**Product**
A floating, deep-diving crankbait: a hard lure shaped like a deep-bodied baitfish, with a diving lip and two treble hooks. It is trolled behind a boat, or cast and wound back.

**Who needs it**
River anglers after large predators that hold deep. They want a lure that dives on the pull and floats clear of snags when the pull stops.

**Goals**
- Body 110 to 130 mm long.
- At least 4 m deep at 3 to 7 km/h.
- Floats upright in fresh water, fully rigged.
- At most 60 g rigged.
- Makes a sound as it swims.
- The lip should not catch the eye.

**Strength and use**
- Holds 250 N between the line's attachment and either hook's attachment, without breaking or letting go.
- Survives teeth and knocks on rock.
- Fresh water, with occasional brackish use and a rinse.
- An angler can correct a lure that runs to one side, using pliers.
- Hooks must not catch each other while towed or hanging at rest.

**Must fit**
- Leader snaps of wire up to 2 mm.
- Size 2/0 extra-strong trebles, about 40 mm long, which the angler can change.
- Our packs: 260 mm at most, laid out with hooks trailing.

**Business**
- 20,000 a year, in several colours on one body.
- Middle of the market: cost matters, but a lost fish costs us more.
- Made by a regional lure maker. The budget covers small, simple tools without moving side actions. Assembly and finishing are by hand.

---

**What pulls hardest**

Water is the small load. At 7 km/h (1.94 m/s) its pressure is ½ × 1000 × 1.94² = 1.9 kPa. On about 2100 mm² of lip that is some 4 N. The fish governs, so I design to a 300 N proof load, above the 250 N asked.

**Where the line ties on**

An eye at the nose would spare the lip the fish's pull. But then the whole force of a long lip acts ahead of the tow point, and the lure tends to pitch over instead of settling into a dive. I put the eye on the lip, 46 mm out along its 72.5 mm length, so that the blade works on both sides of it.

The price is a lever. A pull from the belly hook to the tow eye passes about 17 mm below the middle of the lip's neck: 300 × 17 = 5.1 N m. The tail hook gives about half. A lip at the pack's limit, near 100 mm, would raise that to about 6 N m. I start from 72.5 mm long, 35 mm wide and 24° below the body's axis, and a tank must confirm the depth.

**A body that floats and can be tooled simply**

A solid plastic body would sink. A wooden one floats, but needs shaping and sealing 20,000 times a year, and drilling for a rattle. I choose a hollow body, 120 mm long, 39.5 mm deep and 25 mm wide.

A split along the flanks into upper and lower halves would turn the gill creases, fins and eye sockets into undercuts. Left and right halves draw straight off the flanks, and their seam gives a wire a flat bed. Both are injection moulded in ABS, which is tough and takes paint.

The wall is 1.8 mm. It grows to 2.3 mm at the seam, where a tongue 0.8 mm wide and 0.6 mm high enters a groove with 0.15 mm of play a side. That leaves 0.6 mm beside the groove; a 1.8 mm rim would leave only 0.35 mm. Six cross partitions in each half stiffen the flanks against teeth. They are 1.1 mm thick at the seam and, with draft, up to 1.3 mm at the flank, about 0.7 of the wall, to limit sink marks.

**One wire for all three eyes**

Screw eyes would hang the fish on threads in ABS. Instead, one 1.8 mm wire forms the tow eye and both hook hangers. Direct tension in one strand is 300 / 2.54 mm² = 118 MPa, which soft stainless would bear. Bending at the neck changes that: I estimate 740 MPa at the surface of the lower strand, still to be tested. The wire is therefore 301 stainless in spring temper, with about 1200 MPa yield. It can still be bent: a leg takes a set at 1.8³ / 6 × 1200 = 1.2 N m, within reach of pliers.

Every eye is 3.2 mm inside, for a 2 mm snap or the two 1.2 mm turns of a split ring. One end of the wire is a tag turned up into the lip's tang. The other is a foot turned up on the nose side of a partition, so that a pull on the tail hanger draws it against that partition.

The wire has eleven bends in one plane, two radii and no crossings, which suits a CNC wire former.

**Holding the lip**

A lip moulded with the shells would be split down its middle and as opaque as they are. A separate lip in clear polycarbonate is hard to see and takes knocks better than acrylic.

Its neck is 12 × 6.4 mm, less a groove for the wire, with a section modulus of about 70 mm³. Alone it would see 5100 / 70 = 73 MPa, above polycarbonate's 62 MPa yield. The wire must share the load, so it is bonded in on the underside, where this pull makes tension.

Beyond the neck, a 5 mm wide keel carries the upper strand, so the blade need only be 3.7 mm thick at its middle and 1.8 mm at the tip. The lower strand stays bare; a keel that buried both would be over 8 mm deep.

Behind the chin the tang widens to 18.6 mm, while its window is 12.3 mm wide, so it cannot draw out. The neck's moment presses on the socket's roof and floor with roughly 5100 / (16 × 18² / 6) = 6 MPa. ABS bears that in compression, but roof and floor are only 1.1 mm thick, and their bending isn't worked out yet. The lip is laid in sideways before the body closes.

The lip's flat top lies on the mould's parting, and its slots, groove and blind corings all draw one way. The gate is on the tang, out of sight. In the shells, the socket's mouth leans 3°, because steel shuts on steel there.

**Balance, sound and hooks**

Two 8 mm steel balls, 2.1 g each, sit in cups low in the belly, one each side of the hanger. The wire wraps the cups. Two loose 4 mm balls rattle in a closed compartment behind them.

The hangers are 84 mm apart. Hanging straight down, the trebles clear each other by about 45 mm; under tow both trail the same way. With the lure hung from its line, the belly hook ends about 35 mm short of the tail hanger.

Balls, 7 mm domed eyes, split rings and hooks are bought. The hooks are hardened carbon steel, tinned. Austenitic stainless would not rust so soon, but heat cannot harden it, and it would open at a much smaller pull.

**Closing it up**

Solvent would join ABS quickly, but it can craze polycarbonate. One non-sag epoxy does the whole body.

1. Trim the gates. With the lip underside up, press in the wire and fill the slots and groove.
2. Coat the tang and lay lip and wire, still wet, into the left shell.
3. Add the ballast and rattle balls.
4. Glue on the right shell and clamp it in a nest that centres the lip.
5. Scrape the seam and test for leaks.
6. Mask the lip and paint the closed body, so one body serves every colour and the paint covers the seam.
7. Add the eyes, then the hooks on their rings. Tune in a tank.

**Check against the brief**

- **Body length:** met, 120 mm.
- **Mass:** met, 54 g rigged.
- **Floating upright:** met by calculation, with about 60 g of water displaced against 54 g. The centre of mass is estimated at 5 mm below the centre of buoyancy. Tank test to follow.
- **Depth and sound:** to be tested.
- **Unobtrusive lip:** met, clear, though the wire shows.
- **250 N:** to be tested; by estimate the wire holds 300 N, but the socket's walls must first be shown to, or be thickened. The rings are rated at 50 kg, about 490 N.
- **Teeth and rock:** to be tested.
- **Water:** met in fresh water. Hooks rust in brackish water once the tin is scratched, so they need rinsing and replacing.
- **Pliers:** not shown. The eye's two legs take 2.4 N m, and whether the lip's slot bears that has to be calculated.
- **Hooks apart:** met under tow and at rest. Each reaches about 49 mm, so two flung towards each other can still meet.
- **Snaps and trebles:** met, with 3.2 mm eyes for a 2 mm snap and split rings for changing 2/0 trebles.
- **Pack:** met, about 230 mm.
- **Volume, colours and tools:** met, with no side actions.
- **Cost:** not costed.

The main weak spot follows from the tow eye's place on the lip. If the bond there lets go, the wire is about at yield at 300 N and may need tuning again. The neck could yield too, so the bond's shear stress must be settled before release. A full proof pull on the belly hanger can dent the ABS at its exit, so the pad there must be deepened; the model doesn't have that yet. A fish held on a single hook point may open that leg near 170 N, an estimate to be tested; the hook is the replaceable piece, and the 250 N asked ends at its attachment. In the shell tools, the cores for the wire's exits shut at a shallow lean and will need watching for wear.

design.py (build123d, millimetres) builds the pieces and their assembly, and ends with product, the parts list, where each made piece names the folder of its shop programs. Its other words: bodies: what moves as one, the first standing still; joins: how the copies of a body hold; joints: a tree, each at 0 in the pose drawn; rattles: tumbles in a closed room; order: each copy with the way it comes from, and how far; show: about six seconds of the product at work; stands: false if it is held, hung or bolted down; in_place: wound, tied or threaded where it sits; carries: the load of its use; yearly: how many are made in a year; spec: the ratings, loads, sizes and flows of such a product.

FILE: design.py
"""Floating, deep-diving crankbait: two hollow shells, a clear lip and one through-wire."""
from functools import cache
from math import radians, tan

from build123d import *

# Body, wire and tackle are drawn with x from tail to nose, y up and z out of the right flank.

# Sections of the body: point on the back, point on the belly, half width
STATIONS = [
    ((-2, 4.4), (-2, -9.2), 3.6),
    ((0.7, 4.7), (4, -8.9), 4),
    ((2.5, 4.5), (7.8, -8.7), 4.3),
    ((5, 5), (11, -8.5), 4.6),
    ((11, 6.4), (16, -8.2), 5.3),
    ((20, 8.5), (23, -8.1), 6.4),
    ((30, 10.5), (31, -8.5), 7.6),
    ((40, 12.4), (40, -9.4), 8.8),
    ((48, 13.9), (48, -10.9), 9.9),
    ((55, 15.1), (55, -12.9), 10.8),
    ((62, 16.1), (62, -15.5), 11.5),
    ((69, 16.9), (69, -18.8), 12.1),
    ((76, 17.4), (76, -21.9), 12.4),
    ((82, 17.5), (82, -21.8), 12.5),
    ((89, 17.1), (89, -19.3), 12.3),
    ((97, 15.8), (96, -16.2), 11.8),
    ((104, 13.3), (103, -12.5), 10.9),
    ((110, 10.5), (109, -8.5), 9.5),
    ((115, 8), (114, -3.8), 7.4),
    ((117.7, 7), (117, -0.7), 5.4),
    ((119.4, 5.8), (119.2, 1.7), 3),
    ((120, 4.5), (120, 3.5), 0.6),
]
FULLNESS = [(-1, 0), (-0.97, 1), (-0.75, 1.1), (0.75, 1.1), (0.97, 1), (1, 0)]  # poles of a section, with draft
TAIL_END, TAIL_LEAN, TAIL_ROUND = [(-0.2, 6), (1.9, -2.4), (6.3, -7.7), (10, -9.6)], (0.1, 0.05, 1), 0.9
WALL, RIM, RIB, DRAFT = 1.8, 2.3, 1.1, 0.6  # the wall thickens to RIM at the seam
TONGUE_W, TONGUE_H, GAP = 0.8, 0.6, 0.15  # GAP is the play a side in moulded fits

# Creases in the flank: line, depth, and how far the vee opens ahead of the line and behind it
VEE_H, RUN_OUT = 0.9, 1.3
CREASES = [
    ([(88, 12), (82.3, 5), (79.3, -3), (82.5, -10), (91, -14.7)], 0.6, 1.4, 6),  # gill cover
    ([(93.5, 10), (90.5, 3.5), (89.2, -2.5), (91.3, -7.7), (96.5, -12.8)], 0.5, 1.3, 3),  # gill crease
    ([(92.8, 2), (92.3, -3.5), (95.3, -8), (101, -9.3)], 0.25, 1.8, 3),  # cheek
    ([(116.3, 6), (114.8, 2), (112.6, -0.8)], 0.3, 1.4, 2.4),  # mouth
]
FIN, FIN_H, FIN_BEVEL, FIN_ROUND = [(59.5, -8.4), (77, -17.3), (81.8, -12.4), (78.8, -8.4)], 0.4, 45, 3.5
RAY_FOCUS, RAY_SECTION = Vector(85, -9.5), (0.12, 0.9, 2.4)
RAYS = [(3, 11, 22), (7, 9, 19.5), (11, 8, 17), (16, 7, 15), (22, 6, 13.5), (29, 5, 12), (36, 5, 11)]  # angle, from, to
EYE_AT, EYE_D, EYE_H, EYE_EDGE, EYE_SUNK = Vector(105.9, 6.2), 7, 1.7, 0.3, 0.7
ORBIT_R, ORBIT_W, ORBIT_H = 4.1, 1.4, 0.35

# Lip, drawn with x outward from the chin, y up from its top face and z across
LIP_ROOT, LIP_ANGLE = Vector(115.5, -2.1), 24
LIP = Pos(LIP_ROOT) * Rot(Z=-LIP_ANGLE)
LIP_L, LIP_T, TIP_T, TAPER_FROM, LIP_ROUND, LIP_DRAFT = 72.5, 3.7, 1.8, 48, 0.6, 1
NECK = [(6.5, -5), (10, -LIP_T)]  # where the underside rises from the neck to the blade
LIP_W, CROWN_R, SHOULDER = 35, 90, [(-2, 4), (9.5, 11.5), (16.5, 13.5)]  # widths
KEEL_W, KEEL_T, ROOT_L, ROOT_T, LUG_AT, LUG_R = 5, 5.2, 4.5, 6.4, (31, -4.1), 2.2
ROOT_W, TANG_L, TANG_W, TANG_T = 12, 18, 18.6, 8.2
CHIN, HEEL = -5.5, -7.5  # behind the chin's wall the tang deepens to take in both strands
DOVETAIL = [(CHIN, ROOT_W / 2), (-9, 8)]  # and widens from flank to flank
CORING_AT, CORING_PITCH, CORING_L, CORING_W, CORING_FLOOR = -11.3, 8.6, 9.4, 2.4, 3

# Through-wire, of spring temper; such wire wraps on its own diameter, so it bears the eyes' radius
WIRE_D, BEND_R = 1.8, 2.5
TAIL_EYE, TAIL_TILT, BELLY_EYE, TOW_AT, TOW_H = Vector(-0.9, -0.5), 6, Vector(80, -24.3), 46, 1.8
TAIL, TOW_EYE = Pos(TAIL_EYE) * Rot(Z=TAIL_TILT), (LIP * Pos(TOW_AT, TOW_H)).position
UPPER_STRAND, LOWER_STRAND = -5.2, -7.1  # under the lip's top face
GROOVE, SLOT_PLAY = WIRE_D + 0.4, 0.5  # room for the bender's scatter, filled with epoxy
TAG_AT, TAG_L, FOOT_AT, FOOT_L = -9, 2.2, 38, 0.8  # its ends, hooked into the tang and behind a partition
WRAP_R, FRONT_SLOPE, REAR_SLOPE = 6.4, 45, 5  # its runs down to the ballast cups, which it wraps

# Inside the shells
BALLAST_D, BALLAST_Y, CUP_D = 8, -12.2, 11  # the balls lie on the belly's wall, each side of the hanger
BALLAST = [Vector(BELLY_EYE.X + side * (BEND_R + WRAP_R), BALLAST_Y) for side in (-1, 1)]
TAIL_RIB, RATTLE_RIB = 10, 50
PAD_Y, PAD_L, PAD_H = -20, 16, 2.8  # a level floor, which beds the belly hanger
POCKET_L, GLUE_LINE = TANG_L + 0.3, 0.2  # the socket takes the tang and its gate scar
MOUTH, MOUTH_GAP = [(-3.7, -ROOT_T), (-1.5, 0)], 0.5  # just under the skin, its glue line widens at the seam
SHUT_OFF, PLUG_L = 3, 4  # lean of that mouth and of the core's plug, which runs on and shuts on the cavity
SEAM_BREAKS = [(TAIL_EYE, 15), (BELLY_EYE, 7), (LIP * Pos(-RIM, -TANG_T / 2), 6.5)]  # plain lands: centre, radius
RATTLE_D, RATTLES = 4, [(59.3, -9.7), (63.3, -11.3)]

# Bought tackle, and how it streams under tow
RING_D, RING_WIRE, RING_KINK, RING_END = 9.5, 1.2, 25, 30
RING_R = (RING_D - RING_WIRE) / 2
HOOK_WIRE, HOOK_EYE_R, HOOK_EYE_ARC, THROAT_L, SHANK_L, SHANK_R = 1.7, 2.8, 216, 5.8, 23.4, 1.2
HOOK_BENDS, SPEAR_L, POINT_L, POINT_R = [(12, 80), (4.9, 100)], 3.4, 7.6, 0.05
BARB_L, BARB_WAY, BRAZE_FROM, BRAZE_L = 3, (-2, -1.1, 0), 3.8, 22
HANGER_SLACK, HOOK_SLACK, RING_LEAN, RING_TURN = 0.6, 1, 18, 200
TAIL_TRAIL, BELLY_TRAIL, HOOK_TRAIL, HOOK_YAW, HOOK_ROLL = 32, 30, 36.5, 9, -5
HEIGHT = 61.9  # of the body's axis over the lowest bend of the belly hook

STANDING, TOP_LEFT = (Align.CENTER, Align.CENTER, Align.MIN), (Align.MIN, Align.MAX)


def section(back, belly, half_width):
    """Half a cross section. It leans toward the middle of the body, which drafts the ends."""
    middle, up = (Vector(back) + Vector(belly)) / 2, (Vector(back) - Vector(belly)) / 2
    out = Vector(0, 0, half_width).rotate(Axis.Y, 3 * DRAFT * (1 - 2 * middle.X / STATIONS[-1][0][0]))
    return closed(Edge.make_bezier(*[middle + up * u + out * v for u, v in FULLNESS]))


def closed(curve):
    """The face between a curve and its chord."""
    return Face(Wire([curve, Edge.make_line(curve @ 1, curve @ 0)]))


def rod(path, diameter):
    """Round wire along a path."""
    with BuildPart() as wire:
        with BuildSketch(Plane(path @ 0, z_dir=path % 0)):
            Circle(diameter / 2)
        sweep(path=path)
    return wire.part


@cache
def plain_body():
    """The right half of the body, solid and smooth."""
    with BuildPart() as body:
        loft([section(*station) for station in STATIONS])
        with BuildSketch():  # slanted tail end
            with BuildLine():
                end = Spline(TAIL_END)
                aft = Vector(-end.length, 0)
                Polyline(end @ 1, end @ 1 + aft, end @ 0 + aft, end @ 0)
            make_face()
        extrude(amount=end.length, dir=TAIL_LEAN, mode=Mode.SUBTRACT)
        fillet(body.faces().sort_by(Axis.X)[0].edges().sort_by(Axis.Z)[-1], TAIL_ROUND)
    return body.part


def flank(at):
    """The plane that touches the flank over a point of the centre plane."""
    point, normal = max(plain_body().find_intersection_points(Axis(at, (0, 0, 1))), key=lambda hit: hit[0].Z)
    return Plane(point, z_dir=normal)


def crease(points, depth, ahead, behind):
    """A cutter: a rounded vee that follows the flank and runs out at both ends."""
    line, vees = Edge.make_spline([Vector(p) for p in points]), []
    for t in [i / 8 for i in range(9)]:
        skin, sunk = flank(line @ t), depth * (1 - RUN_OUT * (2 * t - 1) ** 4)
        across = skin.z_dir.cross(line % t).normalized()
        poles = [(ahead, VEE_H), (VEE_H / 9, -VEE_H / 3), (0, -VEE_H / 3), (-behind, VEE_H)]
        vees.append(closed(Edge.make_bezier(*[skin.origin + across * u + skin.z_dir * (v - sunk) for u, v in poles])))
    with BuildPart() as cutter:
        loft(vees)
    return cutter.part


def pectoral_fin():
    """A bevelled panel that stands evenly proud of the flank, with a fan of rays."""
    tip, low, front, high = [flank(corner).origin for corner in FIN]
    base = Plane(tip, z_dir=(low - tip).cross(high - tip)).offset(-WALL / 2)
    with BuildPart() as fin:
        with BuildSketch(base):
            Polygon(*[tuple(base.to_local_coords(corner))[:2] for corner in (tip, low, front, high)], align=None)
            offset(amount=WALL / 2 * tan(radians(FIN_BEVEL)), kind=Kind.INTERSECTION)
            fillet(vertices().sort_by_distance((0, 0))[1:], FIN_ROUND)  # all corners but the tip
        extrude(amount=WALL + 2 * FIN_H, taper=FIN_BEVEL)
        add(plain_body().moved(Pos(Z=FIN_H)), mode=Mode.INTERSECT)
        for angle, *reach in RAYS:
            ray = [RAY_FOCUS - Vector(r, 0).rotate(Axis.Z, angle) for r in reach]
            add(crease(ray, *RAY_SECTION).moved(Pos(Z=FIN_H)), mode=Mode.SUBTRACT)
    return fin.part


def orbit():
    """A soft ridge that follows the flank round the eye."""
    humps = []
    for angle in range(0, 360, 20):
        out = Vector(-1, 0).rotate(Axis.Z, angle)
        points = [flank(EYE_AT + out * (ORBIT_R + r)).origin + Vector(0, 0, h)
                  for r, h in [(-ORBIT_W, -ORBIT_H / 2), (0, ORBIT_H), (ORBIT_W, -ORBIT_H / 2)]]
        humps.append(closed(Edge.make_spline(points, parameters=[0, 1, 2])))
    with BuildPart() as ridge:
        loft(humps + humps[:1])
    return ridge.part


def eye_seat():
    return flank(EYE_AT).offset(-EYE_SUNK)


@cache
def sculpted_body():
    """The right half of the body, solid, with its relief."""
    with BuildPart() as body:
        add(plain_body())
        for line in CREASES:
            add(crease(*line), mode=Mode.SUBTRACT)
        add(pectoral_fin())
        add(orbit())
        with Locations(eye_seat()):  # dished socket for a stock 7 mm eye
            Cone(EYE_D / 2 + GAP, EYE_D / 2 + EYE_H, EYE_H, align=STANDING, mode=Mode.SUBTRACT)
    return body.part


def inset(points, by):
    """The inner points of an outline, each moved square to it, to its left."""
    points = [Vector(p) for p in points]
    return [p + (b - a).normalized().rotate(Axis.Z, 90) * by for a, p, b in zip(points, points[1:], points[2:])]


@cache
def air_space():
    backs, bellies, widths = zip(*STATIONS[1:-1])  # leaves a wall at the tail and the snout
    with BuildPart() as space:
        loft([section(*row) for row in zip(inset(backs, -RIM), inset(bellies, RIM), [w - WALL for w in widths[1:]])])
    return space.part


def seam_band(width):
    """A band along the middle of the rim."""
    inner = air_space().faces().sort_by(Axis.Z)[0].outer_wire()
    sides = [inner.offset_2d((RIM + w) / 2).edges() for w in (width, -width)]
    outside, inside = [Wire([Edge.make_spline([e @ (i / 40) for i in range(41)]) for e in side]) for side in sides]
    return Face(outside, [inside])


def corner(line, ball, slope):
    """The centre of the bend that leads onto a cup at a slope; it lies on the x axis of line."""
    return line.x_axis.intersect((Pos(ball) * Rot(Z=slope) * Pos(0, WRAP_R - BEND_R)).x_axis)


KNEE = corner(LIP * Pos(0, LOWER_STRAND - BEND_R), BALLAST[1], FRONT_SLOPE)
KINK = corner(TAIL * Pos(0, -2 * BEND_R), BALLAST[0], -REAR_SLOPE)
FOOT = (TAIL * Pos(FOOT_AT, 2 * BEND_R)).position
PARTITIONS = [TAIL_RIB, KINK.X, FOOT.X + RIB / 2, RATTLE_RIB, *(ball.X for ball in BALLAST)]
BENDS = [  # centre, radius, angle (anticlockwise)
    ((LIP * Pos(TAG_AT + BEND_R, UPPER_STRAND + BEND_R)).position, BEND_R, 90),
    ((LIP * Pos(TOW_AT - 2 * BEND_R, UPPER_STRAND + BEND_R)).position, BEND_R, 90),
    (TOW_EYE, BEND_R, -180),
    ((LIP * Pos(TOW_AT, LOWER_STRAND + BEND_R)).position, BEND_R, -90),
    (KNEE, BEND_R, LIP_ANGLE + FRONT_SLOPE),
    (BALLAST[1], WRAP_R, 90 - FRONT_SLOPE), (BELLY_EYE, BEND_R, -180), (BALLAST[0], WRAP_R, 90 - REAR_SLOPE),
    (KINK, BEND_R, REAR_SLOPE + TAIL_TILT), (TAIL_EYE, BEND_R, -180), (FOOT, BEND_R, 90 - TAIL_TILT),
]


def wire_path():
    """From its tag in the tang out to the tow eye, and back by the belly hanger and the tail hanger to its foot."""
    at, heading = (LIP * Pos(TAG_AT, UPPER_STRAND + BEND_R + TAG_L)).position, -LIP.y_axis.direction
    with BuildLine() as path:
        for centre, radius, angle in BENDS:
            straight = Line(at, at + heading * (centre - at).dot(heading))
            bend = JernArc(straight @ 1, heading, radius, angle)
            at, heading = bend @ 1, bend % 1
        Line(at, at + heading * FOOT_L)
    return path.wire()


def tang(length):
    """The tang's outline from the side, and from above."""
    side = [(-length, 0), (-length, -TANG_T), (HEEL, -TANG_T), (CHIN, -ROOT_T)]
    half = [(ROOT_L, ROOT_W / 2), *DOVETAIL, (-length, TANG_W / 2)]
    return side, half + [(x, -z) for x, z in reversed(half)]


def tang_seat():
    """Half of the socket: the tang with a glue line all round, and a mouth that leans for the mould's shut-off."""
    side, plan = tang(POCKET_L)
    with BuildPart() as seat:
        with BuildSketch():
            Polygon(*side, *MOUTH, align=None)
            offset(amount=GLUE_LINE, kind=Kind.INTERSECTION)
        extrude(amount=TANG_W, taper=DRAFT)
        with BuildSketch():
            Polygon(*reversed(MOUTH), (PLUG_L, -ROOT_T), (PLUG_L, 0), align=None)
            offset(amount=MOUTH_GAP, kind=Kind.INTERSECTION)
        extrude(amount=TANG_W, taper=SHUT_OFF)
        with BuildSketch(Plane.XZ):
            Polygon(*plan, align=None)
            offset(amount=GAP, kind=Kind.INTERSECTION)
        extrude(amount=2 * TANG_T, both=True, mode=Mode.INTERSECT)
    return LIP * seat.part


@cache
def hollow():
    """What is cored out of either shell: compartments between ribs, and seats for tang, ballast and wire."""
    _, depth, half_width = plain_body().bounding_box().size
    wall = GLUE_LINE + RIB
    with BuildPart() as cored:
        add(air_space())
        with BuildSketch():  # ballast cups, the rib that ties them, partitions and pad
            with Locations(BALLAST):
                Circle(CUP_D / 2)
                Circle(BALLAST_D / 2 + 2 * GAP, mode=Mode.SUBTRACT)
            with Locations((BELLY_EYE.X, BALLAST_Y)):
                Rectangle(BALLAST[1].X - BALLAST[0].X + CUP_D - RIB, RIB)
            with Locations([(x, 0) for x in PARTITIONS]):
                Rectangle(RIB, depth)
            with Locations((BELLY_EYE.X, PAD_Y)):
                Rectangle(PAD_L, PAD_H)
        with BuildSketch(LIP * Pos(-POCKET_L - wall, wall)):  # walls of the lip's socket
            Rectangle(2 * POCKET_L, TANG_T + 2 * wall, align=TOP_LEFT)
        extrude(amount=half_width, taper=-DRAFT, mode=Mode.SUBTRACT)
        add(tang_seat())
        with Locations(BALLAST):
            Sphere(BALLAST_D / 2 + GAP, rotation=(0, 0, 45))
        add(rod(Wire(wire_path().order_edges()[8:]), GROOVE))  # half-round groove, from the lower strand on
    return cored.part


@cache
def half_shell():
    return sculpted_body() - hollow()


def tongue(play=0):
    """It stands on the left shell's rim and stops short of the hangers and the lip. With play, it is the groove."""
    with BuildPart() as ridge:
        with BuildSketch():
            add(seam_band(TONGUE_W + 2 * play))
            for centre, radius in SEAM_BREAKS:
                with Locations(centre):
                    Circle(radius - play, mode=Mode.SUBTRACT)
        extrude(amount=TONGUE_H + play)
    return ridge.part


def make_right_shell():
    with BuildPart() as shell:
        add(half_shell())
        add(tongue(GAP), mode=Mode.SUBTRACT)
    return shell.part


def make_left_shell():
    with BuildPart() as shell:
        add(half_shell().mirror(Plane.XY))
        add(tongue())
    return shell.part


def make_through_wire():
    return rod(wire_path(), WIRE_D)


def make_lip():
    top, ahead = Plane.XZ, (Align.MIN, Align.CENTER)  # the top face, looking down into the lip
    slot_end, slot_l = TOW_AT + BEND_R + WIRE_D / 2 + SLOT_PLAY, 3 * BEND_R + GROOVE
    tang_side, tang_plan = tang(TANG_L)
    with BuildPart() as keel:  # tang, root and keel
        with BuildSketch(top):
            Polygon(*tang_plan, align=None)
            Rectangle(LIP_L - TIP_T, KEEL_W, align=ahead)
        extrude(amount=TANG_T, taper=LIP_DRAFT)
        with BuildSketch():
            with BuildLine():
                side = Polyline((LIP_L, -TIP_T / 2), (LIP_L, 0), *tang_side,
                                (ROOT_L - 2 * GAP, -ROOT_T), (ROOT_L, -KEEL_T), (TAPER_FROM, -KEEL_T))
                TangentArc(side @ 1, side @ 0, tangent=(1, 0))
            make_face()
            with Locations(LUG_AT):  # lugs each side of the upper strand
                Circle(LUG_R)
        extrude(amount=TANG_W, both=True, mode=Mode.INTERSECT)
        with BuildSketch(top.offset(CORING_FLOOR)):  # blind corings, which also take up surplus epoxy
            with Locations((CORING_AT, 0)), GridLocations(0, CORING_PITCH, 1, 2):
                SlotOverall(CORING_L, CORING_W)
        extrude(amount=TANG_T, taper=-LIP_DRAFT, mode=Mode.SUBTRACT)
    with BuildPart() as lip:
        with BuildSketch(top):  # blade
            with BuildLine():
                tip = CenterArc((LIP_L - LIP_W / 2, 0), LIP_W / 2, 0, 90)
                TangentArc(tip @ 1, SHOULDER[-1], tangent=(-1, 0))
                Polyline((SHOULDER[0][0], 0), *SHOULDER)
                mirror(about=Plane.XZ)
            make_face()
        extrude(amount=ROOT_T, taper=LIP_DRAFT)
        with BuildSketch():  # crowned underside, thick at the neck and thin at the tip
            with BuildLine():
                side = Polyline((LIP_L, -TIP_T), (LIP_L + 1, 1), (-TANG_L, 1), (-TANG_L, NECK[0][1]), *NECK, (TAPER_FROM, -LIP_T))
                TangentArc(side @ 1, side @ 0, tangent=(1, 0))
            make_face()
        revolve(axis=Axis((0, CROWN_R, 0), (1, 0, 0)), mode=Mode.INTERSECT)
        under = lip.edges().filter_by_position(Axis.Y, -LIP_T, -TIP_T + GAP).filter_by(GeomType.BSPLINE)
        fillet(under.filter_by_position(Axis.X, SHOULDER[-1][0] + 1, LIP_L), LIP_ROUND)
        add(keel.part)
        with BuildSketch(top):  # slots for the tow eye and the wire's tag
            with Locations((slot_end - slot_l, 0)):
                SlotOverall(slot_l, GROOVE, align=ahead)
            with Locations((TAG_AT - WIRE_D / 2 - SLOT_PLAY, 0)):
                SlotOverall(BEND_R + GROOVE, GROOVE, align=ahead)
        extrude(amount=ROOT_T, taper=-DRAFT, mode=Mode.SUBTRACT)
        with BuildSketch(top.offset(-UPPER_STRAND - WIRE_D / 2 - GAP / 3)):  # groove; the upper strand seats on its floor
            SlotOverall(2 * (slot_end + GAP), GROOVE + GAP)
        extrude(amount=KEEL_T, taper=-LIP_DRAFT, mode=Mode.SUBTRACT)
    return lip.part


def make_eye():
    with BuildPart() as eye:
        with BuildSketch(Plane.XZ):
            with BuildLine():
                base = Polyline((0, EYE_H), (0, 0), (EYE_D / 2, 0), (EYE_D / 2, EYE_EDGE))
                TangentArc(base @ 0, base @ 1, tangent=(1, 0))
            make_face()
        revolve(axis=Axis.Z)
    return eye.part


def make_ball(diameter):
    with BuildPart() as ball:
        Sphere(diameter / 2)
    return ball.part


def make_split_ring():
    """Two flat turns with a kink between them."""
    rise, turn = RING_WIRE / 2 + 0.01, 360 - RING_KINK - RING_END
    with BuildLine() as coil:
        lower = CenterArc((0, 0, -rise), RING_R, RING_END, turn)
        upper = CenterArc((0, 0, rise), RING_R, RING_KINK, turn)
        Spline(lower @ 1, upper @ 0, tangents=(lower % 1, upper % 0))
    return rod(coil.wire(), RING_WIRE)


def make_treble_hook():
    """The eye lies round the origin and the shank along -x."""
    with BuildLine() as bend:
        end = Line((-2 * BRAZE_FROM, SHANK_R), (-SHANK_L, SHANK_R))
        for radius, angle in HOOK_BENDS:
            end = JernArc(end @ 1, end % 1, radius, -angle)
        spear = Line(end @ 1, end @ 1 + Vector(SPEAR_L, 0))
    with BuildPart() as leg:
        add(rod(bend.wire(), HOOK_WIRE))
        with Locations(Plane(spear @ 1, z_dir=(1, 0, 0))):  # needle point
            Cone(HOOK_WIRE / 2, POINT_R, POINT_L, align=STANDING)
        with Locations(Plane(spear @ 1 + Vector(BARB_L / 2, 0), z_dir=BARB_WAY)):  # barb
            Cone(HOOK_WIRE / 3, POINT_R, BARB_L, align=STANDING)
    with BuildLine() as eye:
        loop = CenterArc((0, 0), HOOK_EYE_R, -HOOK_EYE_ARC / 2, HOOK_EYE_ARC)
        Line(loop @ 1, loop @ 1 + (loop % 1) * THROAT_L)
        Line(loop @ 0 - (loop % 0) * THROAT_L, loop @ 0)
    with BuildPart() as hook:
        with Locations(Plane((-BRAZE_FROM, 0, 0), z_dir=(-1, 0, 0))):  # brazed shank
            Cone(2 * SHANK_R, HOOK_WIRE, BRAZE_L, align=STANDING)
        fillet(hook.edges().filter_by(GeomType.CIRCLE), SHANK_R)
        add(rod(eye.wire(), HOOK_WIRE))
        for angle in range(90, 360, 120):
            add(leg.part.rotate(Axis.X, angle))
    return hook.part


def tackle(hanger, trail):
    """The places of the ring and the hook that trail from a hanger."""
    line = LURE * Pos(hanger) * Rot(Z=trail)
    ring = line * Pos(-HANGER_SLACK - RING_R, 0) * Rot(X=90 + RING_LEAN) * Rot(Z=RING_TURN)
    eye = line * Pos(-HANGER_SLACK - 2 * RING_R - HOOK_SLACK, 0)
    return ring, eye * Rot(Z=HOOK_TRAIL - trail) * Rot(Y=HOOK_YAW) * Rot(X=HOOK_ROLL)


def link(on, moves, place):
    # One ring rolls and slides in another, about no fixed centre
    return {"name": moves, "type": "ball", "on": on, "moves": moves, "at": place.position, "axis": [0, -1, 0], "slack": True}

def swing(belly, tail, sway, seconds):
    move = {f"{end} {part}.{way}": angle for end, turn in (("belly", belly), ("tail", tail))
            for part in ("ring", "hook") for way, angle in (("turn", turn / 2), ("tilt", sway))}
    return {"move": move, "seconds": seconds}


LURE = Pos(Z=HEIGHT) * Rot(X=90)
BELLY_RING, BELLY_HOOK = tackle(BELLY_EYE, BELLY_TRAIL)
TAIL_RING, TAIL_HOOK = tackle(TAIL_EYE, TAIL_TRAIL)
PROOF = 300  # N
PULLS = [(hanger - TOW_EYE).normalized().rotate(Axis.X, 90) for hanger in (BELLY_EYE, TAIL_EYE)]

if __name__ == "__main__":
    eye, ring, hook = make_eye(), make_split_ring(), make_treble_hook()
    ballast, rattle = make_ball(BALLAST_D), make_ball(RATTLE_D)
    right_seat = eye_seat()
    left_seat = Plane(*[(v.X, v.Y, -v.Z) for v in (right_seat.origin, right_seat.x_dir, right_seat.z_dir)])
    assembly = Compound(children=[
        LURE * make_left_shell(),  # Left shell-1
        LURE * make_right_shell(),  # Right shell-1
        LURE * LIP * make_lip(),  # Lip-1
        LURE * make_through_wire(),  # Through wire-1
        *[LURE * Pos(at) * ballast for at in BALLAST],  # Ballast ball
        *[LURE * Pos(at) * rattle for at in RATTLES],  # Rattle ball
        *[LURE * seat.location * eye for seat in (right_seat, left_seat)],  # Eye
        *[place * ring for place in (BELLY_RING, TAIL_RING)],  # Split ring
        *[place * hook for place in (BELLY_HOOK, TAIL_HOOK)],  # Treble hook
    ])

product = {
    "name": "Deep-diving crankbait, 120 mm",
    "yearly": 20000,
    "pieces": {
        "Left shell": {"folder": "left_shell", "material": "ABS", "finish": "#ff941c paint"},
        "Right shell": {"folder": "right_shell", "material": "ABS", "finish": "#ff941c paint"},
        "Lip": {"folder": "lip", "material": "PC", "finish": "clear"},
        "Through wire": {"folder": "through_wire", "material": "stainless spring steel 301", "finish": "stainless steel"},
        "Ballast ball": {"bought": f"BALL {BALLAST_D}"},
        "Rattle ball": {"bought": f"BALL {RATTLE_D}", "rattles": True},
        # Silver foil with a printed pupil, under a clear dome
        "Eye": {"bought": "self-adhesive domed lure eye, 7 mm", "finish": "chrome", "material": "resin", "grams": 0.05},
        "Split ring": {"bought": "split ring 9.5 x 1.2, 50 kg", "finish": "stainless steel",
                       "material": "stainless spring steel 301", "grams": 0.4},
        "Treble hook": {"bought": "treble hook 2/0, 4X strong, tinned", "finish": "zinc steel",
                        "material": "spring steel", "grams": 4.2},
    },
    "bodies": {"lure": ["Left shell-1"], "belly ring": ["Split ring-1"], "belly hook": ["Treble hook-1"],
               "tail ring": ["Split ring-2"], "tail hook": ["Treble hook-2"]},
    "joins": [  # one non-sag epoxy for all of the body, and no solvent near the PC; its 0.9 g are not drawn
        ["Right shell-1", "Left shell-1", "glue"],  # on rim and ribs; it fills the play round the tongue
        ["Through wire-1", "Lip-1", "glue"],  # in both slots and the groove; outside the chin the lower strand lies bare
        *[[inner, shell, "glue"] for inner in ("Lip-1", "Through wire-1") for shell in ("Left shell-1", "Right shell-1")],
        ["Eye-1", "Right shell-1", "glue"],  # by their adhesive backs
        ["Eye-2", "Left shell-1", "glue"],
    ],
    "joints": [
        link("lure", "belly ring", LURE * Pos(BELLY_EYE)), link("belly ring", "belly hook", BELLY_HOOK),
        link("lure", "tail ring", LURE * Pos(TAIL_EYE)), link("tail ring", "tail hook", TAIL_HOOK),
    ],
    "order": [
        {"put": ["Left shell-1"]},
        {"group": "wired lip", "steps": [  # underside up: the tang's groove is filled over the strands and struck level
            {"put": ["Lip-1"]},
            {"put": ["Through wire-1"], "from": -Plane(LURE * LIP).y_dir, "travel": 30}]},
        # The tang is coated and all goes in wet: the shells square the wire, and set in a nest that centres the lip
        {"put": ["@wired lip"], "from": [0, -1, 0], "travel": 30},
        {"put": ["Ballast ball-1", "Ballast ball-2"], "from": [0, -1, 0], "travel": 20},
        {"put": ["Rattle ball-1"], "from": [0, -1, 0], "travel": 20},
        {"put": ["Rattle ball-2"], "from": [0, -1, 0], "travel": 20},
        {"put": ["Right shell-1"], "from": [0, -1, 0], "travel": 30},
        # The seam is scraped and the closed body painted here, with the lip masked, not shell by shell
        {"put": ["Eye-1"], "from": [0, -1, 0], "travel": 15},
        {"put": ["Eye-2"], "from": [0, 1, 0], "travel": 15},
        # Each ring is prised open and wound onto its hook first, then onto the hanger
        {"put": ["Treble hook-1", "Treble hook-2"], "from": [0, -1, 0], "travel": 40},
        {"put": ["Split ring-1", "Split ring-2"], "in_place": "opened"},
    ],
    "show": [
        *[swing(belly=-12, tail=-30, sway=sway, seconds=0.6) for sway in (10, -10) * 3],
        swing(belly=52, tail=56, sway=0, seconds=1.4),
        swing(belly=0, tail=0, sway=0, seconds=1),
    ],
    "stands": False,
    # Proof load of one hanger at a time, in line with the tow eye; a single leg of a hook opens well below it
    "carries": [{"on": [ring], "newtons": PROOF, "way": way} for ring, way in zip(("Split ring-1", "Split ring-2"), PULLS)],
    "spec": {"size": [228, None, 79], "grams": 54,  # rigged, with epoxy and paint; it displaces 60 g of water
             # The leader's answer to each pull, at the tow eye: it bends the lip's neck and levers the tang
             "loads": [{"on": "Through wire-1", "newtons": PROOF, "way": -way,
                        "at": (LURE * Pos(TOW_EYE)).position - way * BEND_R} for way in PULLS]},
}
